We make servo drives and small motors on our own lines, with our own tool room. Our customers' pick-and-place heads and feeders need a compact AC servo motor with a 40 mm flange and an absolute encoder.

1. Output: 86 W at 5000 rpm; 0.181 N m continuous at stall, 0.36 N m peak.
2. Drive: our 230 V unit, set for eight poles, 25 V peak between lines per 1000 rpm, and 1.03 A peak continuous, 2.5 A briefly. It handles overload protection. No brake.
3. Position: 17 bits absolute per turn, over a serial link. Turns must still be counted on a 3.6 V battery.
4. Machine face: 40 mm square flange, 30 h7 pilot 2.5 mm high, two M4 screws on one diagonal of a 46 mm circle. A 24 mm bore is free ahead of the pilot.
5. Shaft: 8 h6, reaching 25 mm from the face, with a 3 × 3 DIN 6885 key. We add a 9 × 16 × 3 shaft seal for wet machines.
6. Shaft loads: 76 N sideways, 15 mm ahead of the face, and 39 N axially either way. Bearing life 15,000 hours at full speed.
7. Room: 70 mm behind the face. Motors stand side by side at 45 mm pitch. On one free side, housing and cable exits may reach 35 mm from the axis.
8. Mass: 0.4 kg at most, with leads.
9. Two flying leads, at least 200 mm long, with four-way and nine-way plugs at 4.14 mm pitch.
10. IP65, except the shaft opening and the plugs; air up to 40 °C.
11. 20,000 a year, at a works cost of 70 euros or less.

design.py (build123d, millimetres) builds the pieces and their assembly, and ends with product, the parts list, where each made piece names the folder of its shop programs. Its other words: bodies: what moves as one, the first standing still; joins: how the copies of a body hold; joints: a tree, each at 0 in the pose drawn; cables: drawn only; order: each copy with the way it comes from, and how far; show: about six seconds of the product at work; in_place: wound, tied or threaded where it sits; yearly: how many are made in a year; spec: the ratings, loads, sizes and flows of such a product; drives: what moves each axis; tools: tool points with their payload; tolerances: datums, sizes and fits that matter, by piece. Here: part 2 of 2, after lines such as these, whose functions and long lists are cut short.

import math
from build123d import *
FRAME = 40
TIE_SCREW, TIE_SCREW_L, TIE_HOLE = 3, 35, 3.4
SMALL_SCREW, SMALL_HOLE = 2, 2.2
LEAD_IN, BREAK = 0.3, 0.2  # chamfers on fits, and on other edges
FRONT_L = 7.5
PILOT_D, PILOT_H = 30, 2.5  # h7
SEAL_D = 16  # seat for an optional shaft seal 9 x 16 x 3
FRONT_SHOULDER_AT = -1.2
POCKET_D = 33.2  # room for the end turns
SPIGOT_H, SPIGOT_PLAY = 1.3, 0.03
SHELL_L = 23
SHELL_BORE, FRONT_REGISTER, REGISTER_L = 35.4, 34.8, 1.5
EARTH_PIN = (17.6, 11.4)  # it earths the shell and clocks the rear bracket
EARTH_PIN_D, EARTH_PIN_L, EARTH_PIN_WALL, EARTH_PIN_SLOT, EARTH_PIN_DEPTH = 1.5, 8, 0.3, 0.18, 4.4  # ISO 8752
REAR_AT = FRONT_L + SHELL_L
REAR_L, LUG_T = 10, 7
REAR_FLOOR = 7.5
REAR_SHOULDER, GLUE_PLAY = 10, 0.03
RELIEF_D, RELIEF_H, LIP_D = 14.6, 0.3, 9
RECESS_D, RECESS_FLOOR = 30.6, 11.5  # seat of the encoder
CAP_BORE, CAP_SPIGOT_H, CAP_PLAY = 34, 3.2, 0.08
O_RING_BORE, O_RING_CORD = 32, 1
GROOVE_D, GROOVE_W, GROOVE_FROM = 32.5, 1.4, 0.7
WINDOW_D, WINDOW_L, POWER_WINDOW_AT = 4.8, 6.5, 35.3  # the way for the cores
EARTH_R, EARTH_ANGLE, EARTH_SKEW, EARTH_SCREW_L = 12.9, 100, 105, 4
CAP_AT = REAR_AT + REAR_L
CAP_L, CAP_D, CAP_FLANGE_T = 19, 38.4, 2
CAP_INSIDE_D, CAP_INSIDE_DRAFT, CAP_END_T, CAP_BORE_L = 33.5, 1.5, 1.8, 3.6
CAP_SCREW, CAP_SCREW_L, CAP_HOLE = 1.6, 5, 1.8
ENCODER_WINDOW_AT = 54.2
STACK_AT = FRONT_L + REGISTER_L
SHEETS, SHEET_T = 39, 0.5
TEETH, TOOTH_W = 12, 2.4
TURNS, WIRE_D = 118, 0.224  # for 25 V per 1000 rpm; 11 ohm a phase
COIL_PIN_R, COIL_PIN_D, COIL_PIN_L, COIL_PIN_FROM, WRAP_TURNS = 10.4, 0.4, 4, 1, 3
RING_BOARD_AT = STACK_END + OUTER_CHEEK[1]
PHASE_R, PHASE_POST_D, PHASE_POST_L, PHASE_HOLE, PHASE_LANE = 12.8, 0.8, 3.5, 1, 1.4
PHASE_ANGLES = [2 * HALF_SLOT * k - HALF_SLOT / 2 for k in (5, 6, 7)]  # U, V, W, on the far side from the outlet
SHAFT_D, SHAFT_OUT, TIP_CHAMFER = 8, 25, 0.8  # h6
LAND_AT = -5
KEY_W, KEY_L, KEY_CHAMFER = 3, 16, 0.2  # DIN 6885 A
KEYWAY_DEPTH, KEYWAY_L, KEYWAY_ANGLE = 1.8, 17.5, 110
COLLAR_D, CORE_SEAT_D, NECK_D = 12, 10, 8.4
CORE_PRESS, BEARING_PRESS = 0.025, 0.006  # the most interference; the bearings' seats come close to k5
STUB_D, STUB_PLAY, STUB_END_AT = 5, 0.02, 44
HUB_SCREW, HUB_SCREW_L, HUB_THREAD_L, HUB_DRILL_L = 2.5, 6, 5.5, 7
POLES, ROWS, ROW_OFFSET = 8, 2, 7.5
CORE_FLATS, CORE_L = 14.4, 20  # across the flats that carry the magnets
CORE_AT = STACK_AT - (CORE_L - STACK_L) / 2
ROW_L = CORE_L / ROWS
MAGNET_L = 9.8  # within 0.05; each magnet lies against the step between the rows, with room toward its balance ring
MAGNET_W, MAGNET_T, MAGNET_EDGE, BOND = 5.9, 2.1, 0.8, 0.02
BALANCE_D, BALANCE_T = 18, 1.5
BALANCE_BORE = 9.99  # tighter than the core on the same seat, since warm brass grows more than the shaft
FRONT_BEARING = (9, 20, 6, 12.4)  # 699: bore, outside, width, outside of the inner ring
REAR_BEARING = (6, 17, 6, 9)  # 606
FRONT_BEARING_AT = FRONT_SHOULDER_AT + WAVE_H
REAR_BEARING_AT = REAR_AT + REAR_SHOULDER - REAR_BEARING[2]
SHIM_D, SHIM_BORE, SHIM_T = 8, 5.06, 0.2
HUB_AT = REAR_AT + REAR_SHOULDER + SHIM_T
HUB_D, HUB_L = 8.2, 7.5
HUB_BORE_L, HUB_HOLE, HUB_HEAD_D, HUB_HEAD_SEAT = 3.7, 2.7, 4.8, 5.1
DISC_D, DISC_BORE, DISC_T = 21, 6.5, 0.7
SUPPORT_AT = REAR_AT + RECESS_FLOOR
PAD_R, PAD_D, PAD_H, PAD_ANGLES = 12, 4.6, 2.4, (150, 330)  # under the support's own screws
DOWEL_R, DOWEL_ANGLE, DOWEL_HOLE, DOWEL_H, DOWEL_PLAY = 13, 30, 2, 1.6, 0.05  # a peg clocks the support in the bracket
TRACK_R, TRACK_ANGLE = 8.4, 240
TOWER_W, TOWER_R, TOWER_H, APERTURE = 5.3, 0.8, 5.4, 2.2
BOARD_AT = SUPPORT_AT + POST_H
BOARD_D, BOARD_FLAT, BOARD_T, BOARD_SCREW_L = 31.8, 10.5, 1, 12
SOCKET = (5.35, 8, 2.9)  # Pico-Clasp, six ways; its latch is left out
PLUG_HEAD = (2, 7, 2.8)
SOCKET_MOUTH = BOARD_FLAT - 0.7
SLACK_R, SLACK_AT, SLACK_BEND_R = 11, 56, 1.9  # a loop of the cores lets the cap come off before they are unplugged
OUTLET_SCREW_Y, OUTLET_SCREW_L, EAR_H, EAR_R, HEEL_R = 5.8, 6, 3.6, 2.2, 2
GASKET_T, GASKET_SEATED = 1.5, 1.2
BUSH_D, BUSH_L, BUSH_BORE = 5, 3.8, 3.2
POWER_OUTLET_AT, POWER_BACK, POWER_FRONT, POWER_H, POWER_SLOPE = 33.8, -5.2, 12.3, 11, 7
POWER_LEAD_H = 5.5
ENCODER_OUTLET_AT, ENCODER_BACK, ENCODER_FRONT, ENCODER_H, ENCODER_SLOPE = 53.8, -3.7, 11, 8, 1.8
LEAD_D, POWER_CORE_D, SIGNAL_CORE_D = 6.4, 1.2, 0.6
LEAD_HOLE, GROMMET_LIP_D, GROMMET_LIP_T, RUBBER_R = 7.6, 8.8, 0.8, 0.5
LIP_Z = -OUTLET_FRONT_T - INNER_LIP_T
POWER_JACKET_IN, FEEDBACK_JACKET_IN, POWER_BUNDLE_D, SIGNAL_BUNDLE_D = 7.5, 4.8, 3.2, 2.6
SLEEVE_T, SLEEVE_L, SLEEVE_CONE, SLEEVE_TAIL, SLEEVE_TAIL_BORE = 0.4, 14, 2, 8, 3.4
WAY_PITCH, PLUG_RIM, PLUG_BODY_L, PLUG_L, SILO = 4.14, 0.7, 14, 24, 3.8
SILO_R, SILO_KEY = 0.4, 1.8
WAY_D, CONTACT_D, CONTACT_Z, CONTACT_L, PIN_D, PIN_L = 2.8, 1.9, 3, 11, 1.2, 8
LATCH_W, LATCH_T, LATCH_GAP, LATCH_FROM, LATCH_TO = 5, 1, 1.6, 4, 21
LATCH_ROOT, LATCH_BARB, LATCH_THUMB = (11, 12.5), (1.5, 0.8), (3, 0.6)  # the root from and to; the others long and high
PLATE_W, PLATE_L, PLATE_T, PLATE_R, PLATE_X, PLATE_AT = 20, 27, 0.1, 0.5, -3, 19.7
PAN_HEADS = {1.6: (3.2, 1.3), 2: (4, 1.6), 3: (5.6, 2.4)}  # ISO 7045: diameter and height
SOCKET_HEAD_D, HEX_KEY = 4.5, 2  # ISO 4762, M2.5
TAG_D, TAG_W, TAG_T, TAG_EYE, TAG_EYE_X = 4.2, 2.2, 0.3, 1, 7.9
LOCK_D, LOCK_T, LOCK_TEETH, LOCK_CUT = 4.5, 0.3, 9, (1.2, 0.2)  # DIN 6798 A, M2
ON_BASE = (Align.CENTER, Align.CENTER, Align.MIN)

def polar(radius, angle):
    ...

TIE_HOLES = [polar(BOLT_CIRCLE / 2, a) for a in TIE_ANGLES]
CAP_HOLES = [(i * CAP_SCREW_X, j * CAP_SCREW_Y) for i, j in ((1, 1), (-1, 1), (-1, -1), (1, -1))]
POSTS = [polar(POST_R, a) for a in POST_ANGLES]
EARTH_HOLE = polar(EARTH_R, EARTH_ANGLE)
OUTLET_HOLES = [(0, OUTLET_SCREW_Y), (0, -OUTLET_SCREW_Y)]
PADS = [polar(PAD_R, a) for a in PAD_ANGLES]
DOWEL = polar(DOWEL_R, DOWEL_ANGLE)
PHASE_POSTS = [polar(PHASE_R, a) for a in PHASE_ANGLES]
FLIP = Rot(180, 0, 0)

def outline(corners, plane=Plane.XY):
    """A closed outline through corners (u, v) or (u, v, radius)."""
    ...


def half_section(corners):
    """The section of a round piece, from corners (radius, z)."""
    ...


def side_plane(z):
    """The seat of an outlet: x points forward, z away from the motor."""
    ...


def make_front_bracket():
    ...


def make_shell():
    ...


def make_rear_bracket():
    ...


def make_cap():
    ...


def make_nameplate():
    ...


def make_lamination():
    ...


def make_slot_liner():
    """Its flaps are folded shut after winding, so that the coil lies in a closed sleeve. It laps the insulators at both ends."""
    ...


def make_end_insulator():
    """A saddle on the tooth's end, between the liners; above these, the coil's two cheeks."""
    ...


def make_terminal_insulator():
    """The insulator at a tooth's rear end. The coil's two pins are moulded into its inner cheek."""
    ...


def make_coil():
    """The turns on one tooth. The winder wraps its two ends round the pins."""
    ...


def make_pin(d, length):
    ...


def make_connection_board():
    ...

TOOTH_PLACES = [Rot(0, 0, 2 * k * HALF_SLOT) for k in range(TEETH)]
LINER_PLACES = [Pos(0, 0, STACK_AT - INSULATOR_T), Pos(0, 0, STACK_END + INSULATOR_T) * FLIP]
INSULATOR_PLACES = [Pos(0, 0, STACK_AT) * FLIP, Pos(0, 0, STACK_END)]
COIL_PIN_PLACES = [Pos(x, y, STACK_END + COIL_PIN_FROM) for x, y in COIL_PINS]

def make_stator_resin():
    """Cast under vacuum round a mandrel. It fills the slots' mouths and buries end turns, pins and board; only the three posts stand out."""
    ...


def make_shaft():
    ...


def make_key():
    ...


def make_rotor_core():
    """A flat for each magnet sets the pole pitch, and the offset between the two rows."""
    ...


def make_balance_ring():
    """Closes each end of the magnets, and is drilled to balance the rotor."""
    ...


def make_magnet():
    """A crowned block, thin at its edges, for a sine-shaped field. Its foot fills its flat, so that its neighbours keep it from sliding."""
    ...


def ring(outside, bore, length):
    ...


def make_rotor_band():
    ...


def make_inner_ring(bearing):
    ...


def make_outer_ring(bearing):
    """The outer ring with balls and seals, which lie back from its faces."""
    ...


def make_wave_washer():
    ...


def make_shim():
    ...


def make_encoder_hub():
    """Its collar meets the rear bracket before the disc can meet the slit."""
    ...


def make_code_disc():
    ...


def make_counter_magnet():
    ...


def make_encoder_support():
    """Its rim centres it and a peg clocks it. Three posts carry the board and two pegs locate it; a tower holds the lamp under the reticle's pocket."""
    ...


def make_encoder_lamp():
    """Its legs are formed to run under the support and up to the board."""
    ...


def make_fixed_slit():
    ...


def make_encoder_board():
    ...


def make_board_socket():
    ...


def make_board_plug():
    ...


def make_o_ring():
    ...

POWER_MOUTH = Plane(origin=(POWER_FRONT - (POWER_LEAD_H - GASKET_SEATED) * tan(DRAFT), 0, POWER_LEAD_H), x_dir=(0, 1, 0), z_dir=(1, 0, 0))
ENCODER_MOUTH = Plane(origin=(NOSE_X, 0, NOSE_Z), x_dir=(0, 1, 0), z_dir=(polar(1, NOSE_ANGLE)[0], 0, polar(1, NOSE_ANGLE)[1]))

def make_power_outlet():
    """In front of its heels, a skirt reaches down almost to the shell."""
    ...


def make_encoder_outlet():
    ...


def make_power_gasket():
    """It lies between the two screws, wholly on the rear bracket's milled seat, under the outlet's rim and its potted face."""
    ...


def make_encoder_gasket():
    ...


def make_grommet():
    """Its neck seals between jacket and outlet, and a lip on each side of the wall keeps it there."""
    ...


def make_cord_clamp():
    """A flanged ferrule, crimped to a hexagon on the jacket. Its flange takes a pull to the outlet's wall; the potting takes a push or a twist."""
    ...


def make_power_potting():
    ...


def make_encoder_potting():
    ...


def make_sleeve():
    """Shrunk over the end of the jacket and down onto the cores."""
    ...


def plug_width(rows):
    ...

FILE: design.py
def make_plug(rows):
    """A square Mini-Universal MATE-N-LOK housing. The cores enter at z = 0; one cut corner keys it, and a rocker latches it."""
    side = plug_width(rows) / 2
    with BuildPart() as plug:
        with BuildSketch():
            RectangleRounded(2 * side, 2 * side, PLUG_RIM)
        extrude(amount=PLUG_BODY_L)
        with BuildSketch() as silos:
            with GridLocations(WAY_PITCH, WAY_PITCH, rows, rows):
                RectangleRounded(SILO, SILO, SILO_R)
            with Locations((PLUG_RIM - side, side - PLUG_RIM)):
                Rectangle(SILO_KEY, SILO_KEY, rotation=45, mode=Mode.SUBTRACT)
        extrude(amount=PLUG_L)
        over, top = side + LATCH_GAP, side + LATCH_GAP + LATCH_T
        thumb = [(over, LATCH_FROM), (top + LATCH_THUMB[1], LATCH_FROM), (top, LATCH_FROM + LATCH_THUMB[0])]
        barb = [(top, LATCH_TO), (over, LATCH_TO), (over - LATCH_BARB[1], LATCH_TO - LATCH_BARB[0]), (over, LATCH_TO - LATCH_BARB[0])]
        root = [(over, LATCH_ROOT[1]), (side, LATCH_ROOT[1]), (side, LATCH_ROOT[0]), (over, LATCH_ROOT[0])]
        extrude(outline(thumb + barb + root, Plane.XZ), amount=LATCH_W / 2, both=True)
        with GridLocations(WAY_PITCH, WAY_PITCH, rows, rows):
            Hole(CONTACT_D / 2)
            Cylinder(WAY_D / 2, PLUG_BODY_L / 2, align=ON_BASE, mode=Mode.SUBTRACT)
            with Locations((0, 0, PLUG_BODY_L)):
                Cylinder(WAY_D / 2, PLUG_L, align=ON_BASE, mode=Mode.SUBTRACT)
    return plug.part


def make_contact():
    with BuildPart() as contact:
        Cylinder(CONTACT_D / 2, CONTACT_L, align=ON_BASE)
        Cylinder(PIN_D / 2, CONTACT_L + PIN_L, align=ON_BASE)
        chamfer(contact.edges().sort_by(Axis.Z)[-1], PIN_D / 4)
    return contact.part


# Fasteners

def make_earth_tag():
    with BuildPart() as tag:
        with BuildSketch():
            Circle(TAG_D / 2)
            SlotCenterPoint((TAG_EYE_X / 2, 0), (TAG_EYE_X, 0), TAG_W)
            Circle(SMALL_HOLE / 2, mode=Mode.SUBTRACT)
            with Locations((TAG_EYE_X, 0)):
                Circle(TAG_EYE / 2, mode=Mode.SUBTRACT)
        extrude(amount=TAG_T)
    return tag.part


def make_earth_pin():
    """A slotted spring pin, as fitted."""
    with BuildPart() as pin:
        Cylinder(EARTH_PIN_D / 2, EARTH_PIN_L)
        chamfer(pin.edges().filter_by(GeomType.CIRCLE), LEAD_IN, EARTH_PIN_WALL / 2)
        Hole(EARTH_PIN_D / 2 - EARTH_PIN_WALL)
        with Locations((0, -EARTH_PIN_D / 2)):
            Box(EARTH_PIN_SLOT, EARTH_PIN_D, EARTH_PIN_L, mode=Mode.SUBTRACT)
    return pin.part


def make_lock_washer():
    """Serrated outside, and drawn pressed flat."""
    with BuildPart() as washer:
        add(ring(LOCK_D, SMALL_HOLE, LOCK_T))
        with PolarLocations(LOCK_D / 2, LOCK_TEETH):
            Box(*LOCK_CUT, LOCK_T, align=ON_BASE, mode=Mode.SUBTRACT)
    return washer.part


def make_pan_screw(d, length):
    """ISO 7045, with its cross recess."""
    head, height = PAN_HEADS[d]
    with BuildPart() as screw:
        revolve(half_section([(0, -length), (0.38 * d, -length), (d / 2, 0.12 * d - length), (d / 2, 0), (head / 2, 0), (head / 2, height, 0.55 * height), (0, height)]))
        with BuildSketch(Plane.XY.offset(height)):
            Rectangle(0.55 * head, 0.13 * head)
            Rectangle(0.13 * head, 0.55 * head)
        extrude(amount=-0.6 * height, mode=Mode.SUBTRACT)
    return screw.part


def make_hub_screw():
    """ISO 4762."""
    with BuildPart() as screw:
        revolve(half_section([(0, -HUB_SCREW_L), (0.38 * HUB_SCREW, -HUB_SCREW_L), (HUB_SCREW / 2, 0.3 - HUB_SCREW_L), (HUB_SCREW / 2, 0),
                              (SOCKET_HEAD_D / 2, 0), (SOCKET_HEAD_D / 2, HUB_SCREW, 0.25), (0, HUB_SCREW)]))
        with BuildSketch(Plane.XY.offset(HUB_SCREW)):
            RegularPolygon(HEX_KEY / 2, 6, major_radius=False)
        extrude(amount=-0.55 * HUB_SCREW, mode=Mode.SUBTRACT)
    return screw.part


# Places. The motor lies on a flat side, with its shaft toward -y.

MOTOR = Location((0, 0, FRAME / 2), (-90, 0, 0))
ROTOR = MOTOR * Rot(0, 0, KEYWAY_ANGLE)
POWER_OUTLET = MOTOR * side_plane(POWER_OUTLET_AT).location
ENCODER_OUTLET = MOTOR * side_plane(ENCODER_OUTLET_AT).location
MOUTHS = [POWER_OUTLET * POWER_MOUTH.location, ENCODER_OUTLET * ENCODER_MOUTH.location]
TRACK = MOTOR * Rot(0, 0, TRACK_ANGLE) * Pos(TRACK_R, 0, SUPPORT_AT)
BOARD_SOCKET = MOTOR * Pos(SOCKET_MOUTH, 0, BOARD_AT + BOARD_T)
EARTH = MOTOR * Pos(*EARTH_HOLE, REAR_AT + REAR_FLOOR) * Rot(0, 0, EARTH_ANGLE - EARTH_SKEW) * FLIP


def lying(x, y, z, heading):
    """On the floor, with z along the heading and x to its right."""
    return Plane(origin=(x, y, z), x_dir=(*polar(1, heading - 90), 0), z_dir=(*polar(1, heading), 0)).location


POWER_SLEEVE, FEEDBACK_SLEEVE = lying(52.5, 55.5, 4, 141), lying(21.5, -8, 4, 46)
POWER_PLUG = lying(22, 72, plug_width(2) / 2, 180)
FEEDBACK_PLUG = lying(39, 21, 0, 72) * Rot(12, 0, 0) * Pos(0, -plug_width(3) / 2, 0)
POWER_WAYS = [(i * WAY_PITCH / 2, j * WAY_PITCH / 2) for i in (-1, 1) for j in (-1, 1)]
FEEDBACK_WAYS = [(i * WAY_PITCH, j * WAY_PITCH) for i in (-1, 0, 1) for j in (0, 1)]

if __name__ == "__main__":
    lamination, liner, coil, magnet = make_lamination(), make_slot_liner(), make_coil(), make_magnet()
    end_insulator, terminal_insulator = make_end_insulator(), make_terminal_insulator()
    balance, grommet, clamp, sleeve, contact = make_balance_ring(), make_grommet(), make_cord_clamp(), make_sleeve(), make_contact()
    tie_screw, cap_screw = make_pan_screw(TIE_SCREW, TIE_SCREW_L), make_pan_screw(CAP_SCREW, CAP_SCREW_L)
    board_screw, short_screw = make_pan_screw(SMALL_SCREW, BOARD_SCREW_L), make_pan_screw(SMALL_SCREW, OUTLET_SCREW_L)
    coil_pin, phase_post, teeth = make_pin(COIL_PIN_D, COIL_PIN_L), make_pin(PHASE_POST_D, PHASE_POST_L), [MOTOR * place for place in TOOTH_PLACES]
    assembly = Compound(children=[
        MOTOR * make_front_bracket(),  # Front bracket-1
        MOTOR * Pos(0, 0, FRONT_L) * make_shell(),  # Stator shell-1
        MOTOR * Pos(0, 0, REAR_AT) * make_rear_bracket(),  # Rear bracket-1
        MOTOR * Pos(0, 0, CAP_AT) * make_cap(),  # Encoder cap-1
        Pos(PLATE_X, PLATE_AT, FRAME) * make_nameplate(),  # Nameplate-1
        *[tooth * Pos(0, 0, STACK_AT + k * SHEET_T) * lamination for tooth in teeth for k in range(SHEETS)],  # Stator lamination
        *[tooth * place * liner for tooth in teeth for place in LINER_PLACES],  # Slot liner
        *[tooth * INSULATOR_PLACES[0] * end_insulator for tooth in teeth],  # End insulator
        *[tooth * INSULATOR_PLACES[1] * terminal_insulator for tooth in teeth],  # Terminal insulator
        *[tooth * place * coil_pin for tooth in teeth for place in COIL_PIN_PLACES],  # Coil pin
        *[tooth * Pos(0, 0, STACK_AT) * coil for tooth in teeth],  # Stator coil
        MOTOR * Pos(0, 0, RING_BOARD_AT) * make_connection_board(),  # Connection board-1
        *[MOTOR * Pos(x, y, RING_BOARD_AT) * phase_post for x, y in PHASE_POSTS],  # Phase post
        MOTOR * make_stator_resin(),  # Stator potting-1
        ROTOR * make_shaft(),  # Shaft-1
        ROTOR * Pos(SHAFT_D / 2 - KEYWAY_DEPTH, 0, KEYWAY_L - SHAFT_OUT - KEY_L / 2) * Rot(0, 90, 0) * make_key(),  # Key-1
        ROTOR * Pos(0, 0, CORE_AT) * make_rotor_core(),  # Rotor core-1
        *[ROTOR * Rot(0, 0, k * 360 / POLES + row * ROW_OFFSET) * Pos(0, 0, CORE_AT + ROW_L + (row - 1) * MAGNET_L) * magnet for row in range(ROWS) for k in range(POLES)],  # Rotor magnet
        ROTOR * Pos(0, 0, CORE_AT) * make_rotor_band(),  # Rotor band-1
        *[ROTOR * Pos(0, 0, z) * balance for z in (CORE_AT - BALANCE_T, CORE_AT + CORE_L)],  # Balance ring
        MOTOR * Pos(0, 0, FRONT_BEARING_AT) * make_inner_ring(FRONT_BEARING),  # Front bearing inner ring-1
        MOTOR * Pos(0, 0, FRONT_BEARING_AT) * make_outer_ring(FRONT_BEARING),  # Front bearing outer ring-1
        MOTOR * Pos(0, 0, REAR_BEARING_AT) * make_inner_ring(REAR_BEARING),  # Rear bearing inner ring-1
        MOTOR * Pos(0, 0, REAR_BEARING_AT) * make_outer_ring(REAR_BEARING),  # Rear bearing outer ring-1
        MOTOR * Pos(0, 0, FRONT_SHOULDER_AT) * make_wave_washer(),  # Wave washer-1
        *[MOTOR * Pos(x, y, REAR_AT + LUG_T) * tie_screw for x, y in TIE_HOLES],  # Tie screw, thread lock
        MOTOR * Pos(*EARTH_PIN, REAR_AT) * make_earth_pin(),  # Earth pin-1
        EARTH * make_earth_tag(),  # Earth tag-1
        EARTH * Pos(0, 0, TAG_T) * make_lock_washer(),  # Earth lock washer-1
        EARTH * Pos(0, 0, TAG_T + LOCK_T) * make_pan_screw(SMALL_SCREW, EARTH_SCREW_L),  # Earth screw-1
        ROTOR * Pos(0, 0, HUB_AT - SHIM_T) * make_shim(),  # Gap shim-1
        ROTOR * Pos(0, 0, HUB_AT) * make_encoder_hub(),  # Encoder hub-1
        ROTOR * Pos(0, 0, HUB_AT + HUB_L) * make_code_disc(),  # Encoder disc-1
        ROTOR * Pos(0, 0, HUB_AT + HUB_L + DISC_T) * make_counter_magnet(),  # Turn counter magnet-1
        ROTOR * Pos(0, 0, HUB_AT + HUB_HEAD_SEAT) * make_hub_screw(),  # Hub screw, thread lock-1
        MOTOR * Pos(0, 0, SUPPORT_AT) * make_encoder_support(),  # Encoder support-1
        *[MOTOR * Pos(x, y, SUPPORT_AT + PAD_H) * short_screw for x, y in PADS],  # Support screw, thread lock
        TRACK * make_encoder_lamp(),  # Encoder LED-1
        TRACK * Pos(0, 0, TOWER_H) * make_fixed_slit(),  # Fixed slit-1
        MOTOR * Pos(0, 0, BOARD_AT) * make_encoder_board(),  # Encoder board-1
        *[MOTOR * Pos(x, y, BOARD_AT + BOARD_T) * board_screw for x, y in POSTS],  # Board screw, thread lock
        BOARD_SOCKET * make_board_socket(),  # Board socket-1
        BOARD_SOCKET * make_board_plug(),  # Board plug-1
        MOTOR * Pos(0, 0, CAP_AT + GROOVE_FROM + GROOVE_W / 2) * make_o_ring(),  # Cap O-ring-1
        *[MOTOR * Pos(x, y, CAP_AT + CAP_FLANGE_T) * cap_screw for x, y in CAP_HOLES],  # Cap screw, thread lock
        POWER_OUTLET * make_power_gasket(),  # Power gasket-1
        POWER_OUTLET * make_power_outlet(),  # Power outlet-1
        ENCODER_OUTLET * make_encoder_gasket(),  # Encoder gasket-1
        ENCODER_OUTLET * make_encoder_outlet(),  # Encoder outlet-1
        *[outlet * Pos(x, y, EAR_H) * short_screw for outlet in (POWER_OUTLET, ENCODER_OUTLET) for x, y in OUTLET_HOLES],  # Outlet screw, thread lock
        *[mouth * grommet for mouth in MOUTHS],  # Grommet
        *[mouth * Pos(0, 0, LIP_Z) * clamp for mouth in MOUTHS],  # Cord clamp
        POWER_OUTLET * make_power_potting(),  # Power outlet potting-1
        ENCODER_OUTLET * make_encoder_potting(),  # Encoder outlet potting-1
        *[place * sleeve for place in (POWER_SLEEVE, FEEDBACK_SLEEVE)],  # Lead sleeve
        POWER_PLUG * make_plug(2),  # Power plug-1
        FEEDBACK_PLUG * make_plug(3),  # Feedback plug-1
        *[plug * Pos(x, y, CONTACT_Z) * contact for plug, ways in ((POWER_PLUG, POWER_WAYS), (FEEDBACK_PLUG, FEEDBACK_WAYS)) for x, y in ways],  # Plug contact
    ])


def at(place, x=0, y=0, z=0):
    return list((place * Pos(x, y, z)).position)


def via(place, point, way):
    """A point on a cable and its direction there, both given in the coordinates of a place."""
    return ["frame", at(place, *point), list((Vector(at(place, *way)) - place.position).normalized())]


def lead(start, depth, loop, end):
    """The sections of a lead from behind its clamp, through the loop that it lies in, to the end of its jacket. It twists a quarter turn on the way."""
    points = [Vector(p) for p in (at(start), *loop, at(end))]
    ways = [(c - b).normalized() + (b - a).normalized() for a, b, c in zip(points, points[1:], points[2:])]
    lying_out = [Plane(point, way.cross(Vector(UP)), way).location * Rot(0, 0, 90 * (1 - k / len(loop))) for k, (point, way) in enumerate(zip(points[1:], ways))]
    return [start * Pos(0, 0, -depth), start * Pos(0, 0, GROMMET_LIP_T), *lying_out, end, end * Pos(0, 0, SLEEVE_L)]


def jacket(sections):
    return {"d": LEAD_D, "finish": "black rubber", "through": [via(section, (0, 0, 0), (0, 0, 1)) for section in sections]}


def core(d, colour, contact, sections, x, y, *inside):
    """From its contact, through the sleeve and along the jacket, to its terminal in the motor."""
    tail = sections[-1] * Pos(0, 0, SLEEVE_CONE + SLEEVE_TAIL)
    return {"d": d, "finish": f"{colour} plastic", "through": [
        *[via(contact, (0, 0, z), (0, 0, -1)) for z in (CONTACT_Z, 0)], *[via(section, (x, y, 0), (0, 0, -1)) for section in (tail, *reversed(sections))], *inside]}


def through_bush(y, z):
    return [via(MOTOR, (FRAME / 2 + x, y, z), (-1, 0, 0)) for x in (GASKET_T, -BUSH_L)]


def power_core(colour, across, outer, *end):
    """Behind the clamp it makes a quarter turn into the bracket's window."""
    y, out = across * POWER_CORE_D * 0.55, outer * POWER_CORE_D * 0.55
    turn = via(MOTOR, (FRAME / 2 + POWER_LEAD_H + out, y, POWER_WINDOW_AT - POWER_LEAD_H + GASKET_T), (0, 0, 1))
    contact = POWER_PLUG * Pos(across * WAY_PITCH / 2, outer * WAY_PITCH / 2)
    return core(POWER_CORE_D, colour, contact, POWER_LEAD, y, out, turn, *through_bush(y, POWER_WINDOW_AT + out), *end)


def phase_core(k, across, outer, lane):
    """It runs half round the bearing's hub to its post. This length lets the bracket lie beside the stator while the joints are soldered."""
    radius, z, post = PHASE_R + lane * PHASE_LANE, POWER_WINDOW_AT + outer * POWER_CORE_D / 2, PHASE_ANGLES[k]
    loop = [via(MOTOR, (*polar(radius, a), z), (*polar(1, a - 90), 0)) for a in range(320, round(post) + 20, -30)]
    end = via(MOTOR, (*PHASE_POSTS[k], RING_BOARD_AT + PHASE_POST_L - POWER_CORE_D / 2), (*polar(1, post - 90 - 20 * lane), 0))
    return power_core(POWER_COLOURS[k], across, outer, *loop, end)


def signal_core(colour, k):
    """Behind the clamp it passes the cap's window, and runs once round above the board to its way of the board's plug."""
    step, way, row = SIGNAL_CORE_D * 0.55, k - 2.5, (k % 2 - 0.5) * SIGNAL_CORE_D
    y, bend = way * step, SLACK_BEND_R + k * step
    slack = [via(MOTOR, (*polar(SLACK_R + y, a), SLACK_AT + row), (*polar(1, a + 90), 0)) for a in (45, 120, 200, 280)]
    end = [via(BOARD_SOCKET, (PLUG_HEAD[0] + bend, way - bend, SOCKET[2] / 2 + row), (0, 1, 0)), via(BOARD_SOCKET, (PLUG_HEAD[0], way, SOCKET[2] / 2), (-1, 0, 0))]
    contact = FEEDBACK_PLUG * Pos(*FEEDBACK_WAYS[k])
    return core(SIGNAL_CORE_D, colour, contact, FEEDBACK_LEAD, y, row, *through_bush(y, ENCODER_WINDOW_AT + row), *slack, *end)


def copies(name, count, first=1):
    return [f"{name}-{k}" for k in range(first, first + count)]


def made(folder, material, finish, **more):
    return {"folder": folder, "material": material, "finish": finish, **more}


def bought(name, material, finish, grams, **more):
    return {"bought": name, "material": material, "finish": finish, "grams": grams, **more}


def put(names, way, travel):
    return {"put": [names] if isinstance(names, str) else names, "from": way, "travel": travel}


def fit(d, z, size, **more):
    return {"at": [-d / 2, 0, z], "size": size, **more}


def level(x, y, z, within):
    return {"at": [x, y, z], "place": within}


def on_tooth(name, count, tooth):
    return copies(name, count, tooth * count + 1)


def wound_tooth(k):
    """The stack is clamped in the winder with its liners' flaps standing open; they are drawn folded"""
    first, *rest = STACKS[k]
    terminal = {"group": f"terminal {k + 1}", "steps": [{"put": [TERMINALS[k]]}, put(on_tooth("Coil pin", 2, k), REAR, 5)]}  # it leaves the mould as one
    return [terminal, {"group": f"tooth {k + 1}", "steps": [
        {"put": [first]}, *[put(sheet, REAR, 2) for sheet in rest], put(on_tooth("Slot liner", 2, k), REAR, 25), put(f"End insulator-{k + 1}", FRONT, 5),
        put(f"@terminal {k + 1}", REAR, 5), {"put": [COILS[k]], "in_place": "wound"}]}]


def outward(place):
    return via(place, (0, 0, 0), (0, 0, 1))[2]


FRONT, REAR, SIDE, UNDER, UP = [0, -1, 0], [0, 1, 0], [1, 0, 0], [-1, 0, 0], [0, 0, 1]
STACKS = [on_tooth("Stator lamination", SHEETS, k) for k in range(TEETH)]
COILS, TERMINALS, POSTS_UVW = copies("Stator coil", TEETH), copies("Terminal insulator", TEETH), copies("Phase post", len(PHASE_POSTS))
SHAFT_MIDDLE = at(MOTOR, z=(LAND_AT - SHAFT_OUT) / 2)
MAGNETS, OUTLET_SCREWS = copies("Rotor magnet", ROWS * POLES), copies("Outlet screw, thread lock", 2 * len(OUTLET_HOLES))
POWER_CONTACTS, FEEDBACK_CONTACTS = copies("Plug contact", len(POWER_WAYS)), copies("Plug contact", len(FEEDBACK_WAYS), len(POWER_WAYS) + 1)
POWER_COLOURS, SIGNAL_COLOURS = ("red", "white", "black", "green"), ("red", "black", "brown", "grey", "blue", "purple")
POWER_LOOP = [(27.5, 13, 21), (39.5, 1.5, 25.5), (45, -4.5, 27), (51, -15.5, 27), (54, -31, 27), (52.5, -45.5, 27.5), (47, -55, 28), (39.5, -59.5, 27.5),
              (30.5, -60.5, 26.5), (22, -56.5, 25), (17, -48.5, 22.5), (15.5, -36.5, 19.5), (20, -23.5, 15.5), (30, -12.5, 11.5), (45.5, -2.5, 7.5),
              (56, 6.5, 5.5), (64, 18.5, 4.5), (65.5, 31.5, 4), (61.5, 44.5, 4)]
FEEDBACK_LOOP = [(36, 30, 25), (40, 16.5, 30), (44.5, 6, 33), (50.5, -5.5, 34), (55.5, -16, 33), (60, -28.5, 29.5), (61, -41, 24), (57.5, -50, 19),
                 (50.5, -56, 14.5), (40.5, -59, 10.5), (29, -58.5, 8), (16.5, -54.5, 5.5), (8, -48.5, 4), (4.5, -41.5, 3.5), (5, -33, 3.5), (10.5, -20, 3.5)]
POWER_LEAD = lead(MOUTHS[0], POWER_JACKET_IN, POWER_LOOP, POWER_SLEEVE)
FEEDBACK_LEAD = lead(MOUTHS[1], FEEDBACK_JACKET_IN, FEEDBACK_LOOP, FEEDBACK_SLEEVE)

product = {
    "name": "AC servo motor, 40 mm flange, 86 W, with absolute encoder",
    "yearly": 20000,
    "pieces": {
        "Front bracket": made("front_bracket", "aluminium A380", "aluminium"),
        "Stator shell": made("stator_shell", "aluminium 6063-T6", "black paint"),
        "Rear bracket": made("rear_bracket", "aluminium A380", "aluminium"),
        "Encoder cap": made("encoder_cap", "aluminium A380", "aluminium"),
        "Nameplate": made("nameplate", "PET", "#b9d3e4 plastic"),
        "Stator lamination": made("stator_lamination", "electrical steel M400-50A", "steel"),
        "End insulator": made("end_insulator", "PBT-GF30 V0", "#e8e2cf plastic"),
        "Terminal insulator": made("terminal_insulator", "PBT-GF30 V0", "#e8e2cf plastic"),
        "Connection board": made("connection_board", "FR4", "green"),
        "Shaft": made("shaft", "steel C45", "bright steel"),
        "Rotor core": made("rotor_core", "free-cutting steel 11SMnPb30", "steel"),
        "Balance ring": made("balance_ring", "brass C360", "brass"),
        "Encoder hub": made("encoder_hub", "brass C360", "brass"),
        "Encoder support": made("encoder_support", "PPS-GF40", "#e3dac3 plastic"),
        "Encoder board": made("encoder_board", "FR4", "green"),
        "Power outlet": made("power_outlet", "PBT-GF30 V0", "black plastic"),
        "Encoder outlet": made("encoder_outlet", "PBT-GF30 V0", "black plastic"),
        "Power gasket": made("power_gasket", "rubber NBR", "black rubber"),
        "Encoder gasket": made("encoder_gasket", "rubber NBR", "black rubber"),
        "Grommet": made("grommet", "rubber NBR", "black rubber"),
        "Cord clamp": bought("flanged crimp ferrule for a 6.4 mm cable, 8.2 x 2", "brass, tinned", "tinned", 0.2),
        "Stator potting": bought("heat-conducting epoxy potting resin, class F, 1 W/m K", "epoxy", "black plastic", 7.5),
        "Power outlet potting": bought("epoxy potting resin, V0", "epoxy", "black plastic", 1.1),
        "Encoder outlet potting": bought("epoxy potting resin, V0", "epoxy", "black plastic", 0.5),
        "Stator coil": bought(f"enamelled copper winding wire {WIRE_D} mm, grade 2, class 180, {TURNS} turns", "copper", "copper", 2.3),
        "Coil pin": bought(f"bobbin terminal pin {COIL_PIN_D} x {COIL_PIN_L}", "brass, tinned", "tinned", 0.005),
        "Phase post": bought(f"solder terminal pin {PHASE_POST_D} x {PHASE_POST_L}", "brass, tinned", "tinned", 0.015),
        "Slot liner": bought("polyester film (PEN) slot insulation 0.1 x 21.1, class F, creased", "PET", "white plastic", 0.04),
        "Rotor magnet": bought(f"neodymium bread-loaf magnet N42SH, {MAGNET_L} x {MAGNET_W} x {MAGNET_T}", "neodymium", "nickel", 0.73),
        "Turn counter magnet": bought("ring magnet 9 x 6.5 x 0.8, magnetised across, neodymium N35SH", "neodymium", "nickel", 0.18),
        "Rotor band": bought("glass-fibre banding tape with epoxy, 0.15 mm", "glass fibre", "#d9d2a0 plastic", 0.3),
        "Key": bought("parallel key DIN6885 A 3 x 3 x 16, steel C45", "steel C45", "bright steel", 1.08),
        "Front bearing inner ring": bought("ball bearing 699-2RS, 9 x 20 x 6", "bearing steel 100Cr6", "steel", 2.5),
        "Front bearing outer ring": bought("ball bearing 699-2RS, 9 x 20 x 6", "bearing steel 100Cr6", "blackened steel", 6),
        "Rear bearing inner ring": bought("ball bearing 606-2RS, 6 x 17 x 6", "bearing steel 100Cr6", "steel", 1.4),
        "Rear bearing outer ring": bought("ball bearing 606-2RS, 6 x 17 x 6", "bearing steel 100Cr6", "blackened steel", 4.6),
        "Wave washer": bought("wave spring washer for bearing 699, 19.6 x 16.4 x 0.25, 25 N", "spring steel", "bright steel", 0.18, flexible=True),
        "Gap shim": bought("shim ring 5 x 8 x 0.2, steel, selected for the disc's gap", "steel", "steel", 0.05),
        "Encoder disc": bought("glass code disc 21 x 6.5 x 0.7 for a 17-bit absolute optical encoder", "glass", "clear", 0.55),
        "Fixed slit": bought("glass reticle 3.6 x 3.2 x 0.4, matched to the code disc", "glass", "clear", 0.02),
        "Encoder LED": bought("infrared LED 850 nm 20 mA with collimating lens", "epoxy", "clear", 0.1),
        "Board socket": bought("Molex Pico-Clasp board socket 202396-0607, 6 ways, 50 V 1 A, 105 C", "PA6", "white plastic", 0.15),
        "Board plug": bought("Molex Pico-Clasp plug with contacts, 6 ways, 50 V 1 A, 105 C", "PBT", "white plastic", 0.08),
        "Cap O-ring": {"bought": f"ORING {O_RING_BORE}x{O_RING_CORD}"},
        "Earth pin": bought("slotted spring pin ISO 8752 1.5 x 8, heavy duty, 1.58 kN", "spring steel", "oiled spring steel", 0.066, flexible=True),
        "Earth tag": bought("solder tag M2, straight", "brass, tinned", "tinned", 0.06),
        "Earth lock washer": bought("serrated lock washer DIN6798 A M2, 4.5 x 2.2 x 0.3", "spring steel", "zinc steel", 0.03),
        "Lead sleeve": bought("heat-shrink sleeve 9/3, 24 long", "polyolefin", "black rubber", 0.25),
        "Power plug": bought("Mini-Universal MATE-N-LOK plug housing, 4 ways, 600 V 7 A", "PA6 V0", "white plastic", 1.6),
        "Feedback plug": bought("Mini-Universal MATE-N-LOK plug housing, 9 ways, 600 V 7 A", "PA6 V0", "white plastic", 3.2),
        "Plug contact": bought("Mini-Universal MATE-N-LOK crimp pin contact", "brass, tinned", "tinned", 0.15),
        "Tie screw, thread lock": {"bought": f"ISO7045 M{TIE_SCREW}x{TIE_SCREW_L}"},
        "Cap screw, thread lock": {"bought": f"ISO7045 M{CAP_SCREW}x{CAP_SCREW_L}"},
        "Outlet screw, thread lock": {"bought": f"ISO7045 M{SMALL_SCREW}x{OUTLET_SCREW_L}"},
        "Support screw, thread lock": {"bought": f"ISO7045 M{SMALL_SCREW}x{OUTLET_SCREW_L}"},
        "Board screw, thread lock": {"bought": f"ISO7045 M{SMALL_SCREW}x{BOARD_SCREW_L}"},
        "Earth screw": {"bought": f"ISO7045 M{SMALL_SCREW}x{EARTH_SCREW_L}"},
        "Hub screw, thread lock": {"bought": f"ISO4762 M{HUB_SCREW}x{HUB_SCREW_L}"},
    },
    "bodies": {
        "frame": ["Stator shell-1"],
        "rotor": ["Shaft-1", "Key-1", "Rotor core-1", *MAGNETS, "Rotor band-1", *copies("Balance ring", 2), "Front bearing inner ring-1", "Rear bearing inner ring-1",
                  "Gap shim-1", "Encoder hub-1", "Encoder disc-1", "Turn counter magnet-1", "Hub screw, thread lock-1"],
    },

    "joins": [
        *[[a, b, "glue"] for stack in STACKS for a, b in zip(stack, stack[1:])],  # bonding varnish
        ["Stator lamination-20", "Stator shell-1", "press"],
        *[[name, "Stator shell-1", "glue"] for name in ("Front bracket-1", "Rear bracket-1")],  # a liquid sealant; the tie screws hold these joints
        *[["Earth pin-1", name, "press"] for name in ("Stator shell-1", "Rear bracket-1")],
        *[[coil, insulator, "tie"] for coil, insulator in zip(COILS, TERMINALS)],  # wound round tooth, liners and both insulators
        *[[other, pin, how] for k, coil in enumerate(COILS) for pin in on_tooth("Coil pin", 2, k)
          for other, how in ((TERMINALS[k], "overmould"), (coil, "solder"), ("Connection board-1", "solder"))],
        *[[name, "Connection board-1", "solder"] for name in POSTS_UVW],
        *[[name, "Stator potting-1", "glue"] for name in ("Connection board-1", *COILS, *[stack[0] for stack in STACKS])],
        *[[name, "Rotor core-1", "glue"] for name in MAGNETS],
        ["Rotor band-1", "Rotor magnet-1", "tie"],  # wound wet round all the magnets and cured
        ["Rotor core-1", "Shaft-1", "press"],
        *[[name, "Shaft-1", "press"] for name in copies("Balance ring", 2)],
        ["Key-1", "Shaft-1", "press"],
        ["Front bearing inner ring-1", "Shaft-1", "press"],
        ["Rear bearing inner ring-1", "Shaft-1", "press"],
        ["Rear bearing outer ring-1", "Rear bracket-1", "glue"],  # a toughened retaining compound for 150 C, cured hot, so that the warm seat does not stretch it
        ["Encoder disc-1", "Encoder hub-1", "glue"],
        ["Turn counter magnet-1", "Encoder hub-1", "glue"],
        ["Encoder LED-1", "Encoder support-1", "glue"],
        ["Encoder LED-1", "Encoder board-1", "solder"],
        ["Fixed slit-1", "Encoder support-1", "glue"],
        ["Board socket-1", "Encoder board-1", "solder"],
        ["Board plug-1", "Board socket-1", "press"],  # a latch that is opened by hand
        ["Nameplate-1", "Stator shell-1", "glue"],
        ["Grommet-1", "Power outlet-1", "press"],  # the rubber is squeezed between hole and jacket
        ["Grommet-2", "Encoder outlet-1", "press"],  # likewise
        *[[f"{name} potting-1", f"{name}-1", "glue"] for name in ("Power outlet", "Encoder outlet")],
        *[[name, "Power plug-1", "press"] for name in POWER_CONTACTS],  # two lances latch each contact
        *[[name, "Feedback plug-1", "press"] for name in FEEDBACK_CONTACTS],  # likewise
    ],
    "joints": [{"name": "shaft", "type": "hinge", "on": "frame", "moves": "rotor", "at": at(MOTOR), "axis": FRONT}],
    "drives": [{"joint": "shaft", "by": ["Stator lamination-20", "Rotor magnet-1"], "rated": 0.181, "peak": 0.36, "speed": 5000 * 6, "brake": False}],
    "tools": [{"on": "Shaft-1", "at": SHAFT_MIDDLE, "payload_kg": 7}],
    # Phases: from the drive's inverter (230 V class), 1.03 A peak lasting and 2.5 A briefly. Power plug, three cores of 0.3 mm2, connection board,
    #   four coils in series to the star point. The fourth core earths the rear bracket, the spring pin the shell, and the shrink fit the core.
    # Encoder: 5 V, 0.1 A from the drive, and 3.6 V, 0.1 mA from its battery. Feedback plug, six cores (5 V, common, battery, shield, data pair), board plug.
    #   The board makes 3.3 V and watches the battery. Its sensor chip regulates the LED; on the battery both are off, and a magnet's turns are counted.
    # There is no brake. Overload protection and the stop circuit are in the drive, which is a unit of its own.
    # The cores run inside the jackets, which are drawn at full size where grommet and clamp squeeze them
    "cables": [
        jacket(POWER_LEAD),
        jacket(FEEDBACK_LEAD),
        phase_core(0, 1, -1, -1),
        phase_core(1, -1, 1, 1),
        phase_core(2, -1, -1, 0),
        power_core(POWER_COLOURS[3], 1, 1, via(MOTOR, (12.5, 5, 36.2), (-0.25, 1, 0.05)), via(EARTH, (TAG_EYE_X, 0, TAG_T), (-1, -0.3, -0.4))),
        *[signal_core(colour, k) for k, colour in enumerate(SIGNAL_COLOURS)],
    ],
    "order": [
        *[group for k in range(TEETH) for group in wound_tooth(k)],
        {"group": "core", "steps": [{"put": ["@tooth 1"]}, *[put(f"@tooth {k + 1}", REAR, 30) for k in range(1, TEETH)]]},
        {"group": "ring board", "steps": [{"put": ["Connection board-1"]}, put(POSTS_UVW, REAR, 5)]},
        # Each lead is threaded through its grommet and out of the hood's open side, where the clamp is crimped on; then it is drawn back and potted
        *[{"group": f"{name.lower()} hood", "steps": [
            {"put": [f"{name} outlet-1"]}, put(f"Grommet-{k}", outward(mouth), 5), put(f"Cord clamp-{k}", UNDER, 12), {"put": [f"{name} outlet potting-1"], "in_place": "poured"}]}
          for k, (name, mouth) in enumerate(zip(("Power", "Encoder"), MOUTHS), 1)],
        {"group": "rear end", "steps": [
            {"put": ["Rear bracket-1"]}, put("Earth pin-1", FRONT, 10), put("Power gasket-1", SIDE, 8), put("@power hood", SIDE, 5), put(OUTLET_SCREWS[:2], SIDE, 15),
            *[put(name, FRONT, 15) for name in ("Earth tag-1", "Earth lock washer-1", "Earth screw-1")], put("Cap O-ring-1", REAR, 5)]},
        {"group": "rotor", "steps": [
            {"put": ["Shaft-1"]}, put("Balance ring-1", REAR, 40), put("Rotor core-1", REAR, 40),
            *[put(magnet, via(ROTOR, (0, 0, 0), (*polar(1, k * 360 / POLES + k // POLES * ROW_OFFSET), 0))[2], 5) for k, magnet in enumerate(MAGNETS)],
            put("Balance ring-2", REAR, 20), {"put": ["Rotor band-1"], "in_place": "wound"},
            put(["Front bearing inner ring-1", "Front bearing outer ring-1"], FRONT, 35), put(["Rear bearing inner ring-1", "Rear bearing outer ring-1"], REAR, 12)]},
        # The bracket lies on its pilot: the washer drops into the seat, which centres it, and the bearing shuts it in
        {"group": "drive end", "steps": [{"put": ["Front bracket-1"]}, put("Wave washer-1", REAR, 12), put("@rotor", REAR, 40)]},
        {"group": "optics", "steps": [{"put": ["Encoder support-1"]}, put("Encoder LED-1", FRONT, 12), put("Fixed slit-1", REAR, 5)]},
        {"group": "board", "steps": [{"put": ["Encoder board-1"]}, put("Board socket-1", REAR, 5)]},
        # The feedback cores are threaded through hood, gasket and cap before their contacts go into the board's plug
        {"group": "cap", "steps": [{"put": ["Encoder cap-1"]}, put("Encoder gasket-1", SIDE, 8), put("@encoder hood", SIDE, 5), put(OUTLET_SCREWS[2:], SIDE, 15)]},
        {"group": "power plug", "steps": [{"put": ["Power plug-1"]}, put(POWER_CONTACTS, outward(POWER_PLUG * FLIP), 25)]},
        {"group": "feedback plug", "steps": [{"put": ["Feedback plug-1"]}, put(FEEDBACK_CONTACTS, outward(FEEDBACK_PLUG * FLIP), 25)]},
        {"put": ["Stator shell-1"]},
        put("@core", REAR, 30),  # into the shell at 200 C, down to its shoulder
        put("@ring board", REAR, 5),
        {"put": ["Stator potting-1"], "in_place": "poured"},
        put("@rear end", REAR, 15),  # the phase cores are soldered to their posts first, and laid round the hub as it closes
        put("@drive end", FRONT, 45),
        put(copies("Tie screw, thread lock", 2), REAR, 45),
        put("@optics", REAR, 10),
        put(copies("Support screw, thread lock", 2), REAR, 15),
        put("Gap shim-1", REAR, 15),
        put("Encoder hub-1", REAR, 15),
        put("Hub screw, thread lock-1", REAR, 15),
        put("Encoder disc-1", REAR, 5),  # centred on the turning shaft while its glue is wet
        put("Turn counter magnet-1", REAR, 5),
        put("@board", REAR, 5),
        put(copies("Board screw, thread lock", 3), REAR, 15),
        put("Board plug-1", SIDE, 12),
        put("@cap", REAR, 20),
        put(copies("Cap screw, thread lock", 4), REAR, 25),
        put("Key-1", via(ROTOR, (0, 0, 0), (1, 0, 0))[2], 5),
        put("Nameplate-1", UP, 5),
        put("Lead sleeve-1", outward(POWER_SLEEVE), 12),
        put("Lead sleeve-2", outward(FEEDBACK_SLEEVE), 25),
        put("@power plug", UP, 45),
        put("@feedback plug", UP, 45),
    ],
    "show": [{"move": {"shaft": 180}, "seconds": 1}, {"move": {"shaft": 90}, "seconds": 0.7}, {"move": {"shaft": 270}, "seconds": 0.8},
             {"move": {"shaft": 1800}, "seconds": 2.5, "steady": True}, {"move": {"shaft": 1440}, "seconds": 1}],
    # IP65 leaves out the shaft's opening and the plugs; the volts are the drive's, and the watts are those at the shaft
    "spec": {"grams": 340, "volts": 230, "watts": 86, "ip": 65, "rpm": 5000, "mates": [["Front bracket-1", "PCD 46"]],
             "loads": [{"on": "Shaft-1", "newtons": 76, "way": [0, 0, -1], "at": SHAFT_MIDDLE}, {"on": "Shaft-1", "newtons": 39, "way": REAR, "at": SHAFT_MIDDLE},
                       {"on": "Shaft-1", "newtons": 39, "way": FRONT, "at": SHAFT_MIDDLE}, {"joint": "shaft", "newton_metres": 0.36}]},
    # The registers keep the rotor within 0.12 of the middle of its 0.3 gap. The lengths keep the wave washer between 14 and 30 N.
    "tolerances": {
        "Front bracket": {"general": "ISO 2768-mK", "datums": [[FRAME / 2 - 1, 0, FRONT_L], [(FRONT_REGISTER - SPIGOT_PLAY) / 2, 0, FRONT_L + SPIGOT_H / 2]], "features": [
            fit(FRONT_REGISTER - SPIGOT_PLAY, FRONT_L + SPIGOT_H / 2, "h7"), fit(PILOT_D, -PILOT_H / 2, "h7", position=0.05),
            fit(FRONT_BEARING[1], FRONT_BEARING[2] / 2, "H7", position=0.03, ra=1.6),
            level((SEAL_D + FRONT_BEARING[1]) / 4, 0, FRONT_SHOULDER_AT, 0.04), level(POCKET_D / 2 + BREAK, 0, FRONT_L + SPIGOT_H, 0.05)]},
        "Stator shell": {"general": "ISO 2768-mK", "datums": [[FRAME / 2 - 1, 0, SHELL_L], [SHELL_BORE / 2, 0, SHELL_L / 2]], "features": [
            fit(SHELL_BORE, SHELL_L / 2, "H6", ra=1.6), fit(FRONT_REGISTER, REGISTER_L / 2, "H7", position=0.03),
            level(FRAME / 2 - 1, 0, 0, 0.04), level((SHELL_BORE + FRONT_REGISTER) / 4, 0, REGISTER_L, 0.05),
            {"at": [*EARTH_PIN, SHELL_L - 2], "d": EARTH_PIN_D, "size": "H12", "position": 0.06}]},
        "Rear bracket": {"general": "ISO 2768-mK", "datums": [[FRAME / 2 - 1, 0, 0], [(SHELL_BORE - SPIGOT_PLAY) / 2, 0, -SPIGOT_H / 2]], "features": [
            fit(SHELL_BORE - SPIGOT_PLAY, -SPIGOT_H / 2, "h7"), fit(REAR_BEARING[1] + GLUE_PLAY, REAR_FLOOR, "JS7", position=0.03, ra=1.6),
            fit(RECESS_D, RECESS_FLOOR + 0.5, "H7", position=0.03), fit(CAP_BORE - CAP_PLAY, REAR_L + GROOVE_FROM / 2, "h7"),
            fit(GROOVE_D, REAR_L + GROOVE_FROM + GROOVE_W / 2, "h9", ra=1.6),
            level((RELIEF_D + REAR_BEARING[1]) / 4, 0, REAR_SHOULDER, 0.04), level(POCKET_D / 2 + BREAK, 0, -SPIGOT_H, 0.05), level(LIP_D, 0, RECESS_FLOOR, 0.04),
            {"at": [*EARTH_PIN, 2], "d": EARTH_PIN_D, "size": "H12", "position": 0.06},
            {"at": [*DOWEL, RECESS_FLOOR - 1], "d": DOWEL_HOLE, "size": "H7", "position": 0.05}]},
        "Encoder cap": {"general": "ISO 2768-mK", "datums": [[FRAME / 2 - 1, 0, 0], [CAP_BORE / 2, 0, CAP_BORE_L / 2]], "features": [
            fit(CAP_BORE, CAP_BORE_L / 2, "H8", ra=1.6)]},
        "Rotor core": {"general": "ISO 2768-fH", "features": [fit(CORE_SEAT_D, CORE_L / 2, "H6"), level(CORE_FLATS / 2, 0, ROW_L / 2, 0.02)]},
        "Balance ring": {"general": "ISO 2768-fH", "features": [fit(BALANCE_BORE, BALANCE_T / 2, "H6")]},
        "Shaft": {"general": "ISO 2768-fH", "datums": [[COLLAR_D / 2 - 1, 0, FRONT_BEARING_AT + FRONT_BEARING[2]], [FRONT_BEARING[0] / 2, 0, FRONT_BEARING[2] / 2]], "features": [
            fit(SHAFT_D, -SHAFT_OUT / 2, "h6", position=0.02, ra=0.8), fit(FRONT_BEARING[0] + BEARING_PRESS, FRONT_BEARING[2] / 2, "h5", ra=0.4),
            fit(REAR_BEARING[0] + BEARING_PRESS, REAR_BEARING_AT + REAR_BEARING[2] / 2, "h5", ra=0.4),
            fit(CORE_SEAT_D + CORE_PRESS, CORE_AT + CORE_L / 2, "h5"), fit(STUB_D - STUB_PLAY, STUB_END_AT - 1, "js6", position=0.01),
            level((REAR_BEARING[0] + NECK_D) / 4, 0, REAR_BEARING_AT, 0.04)]},
    },
}
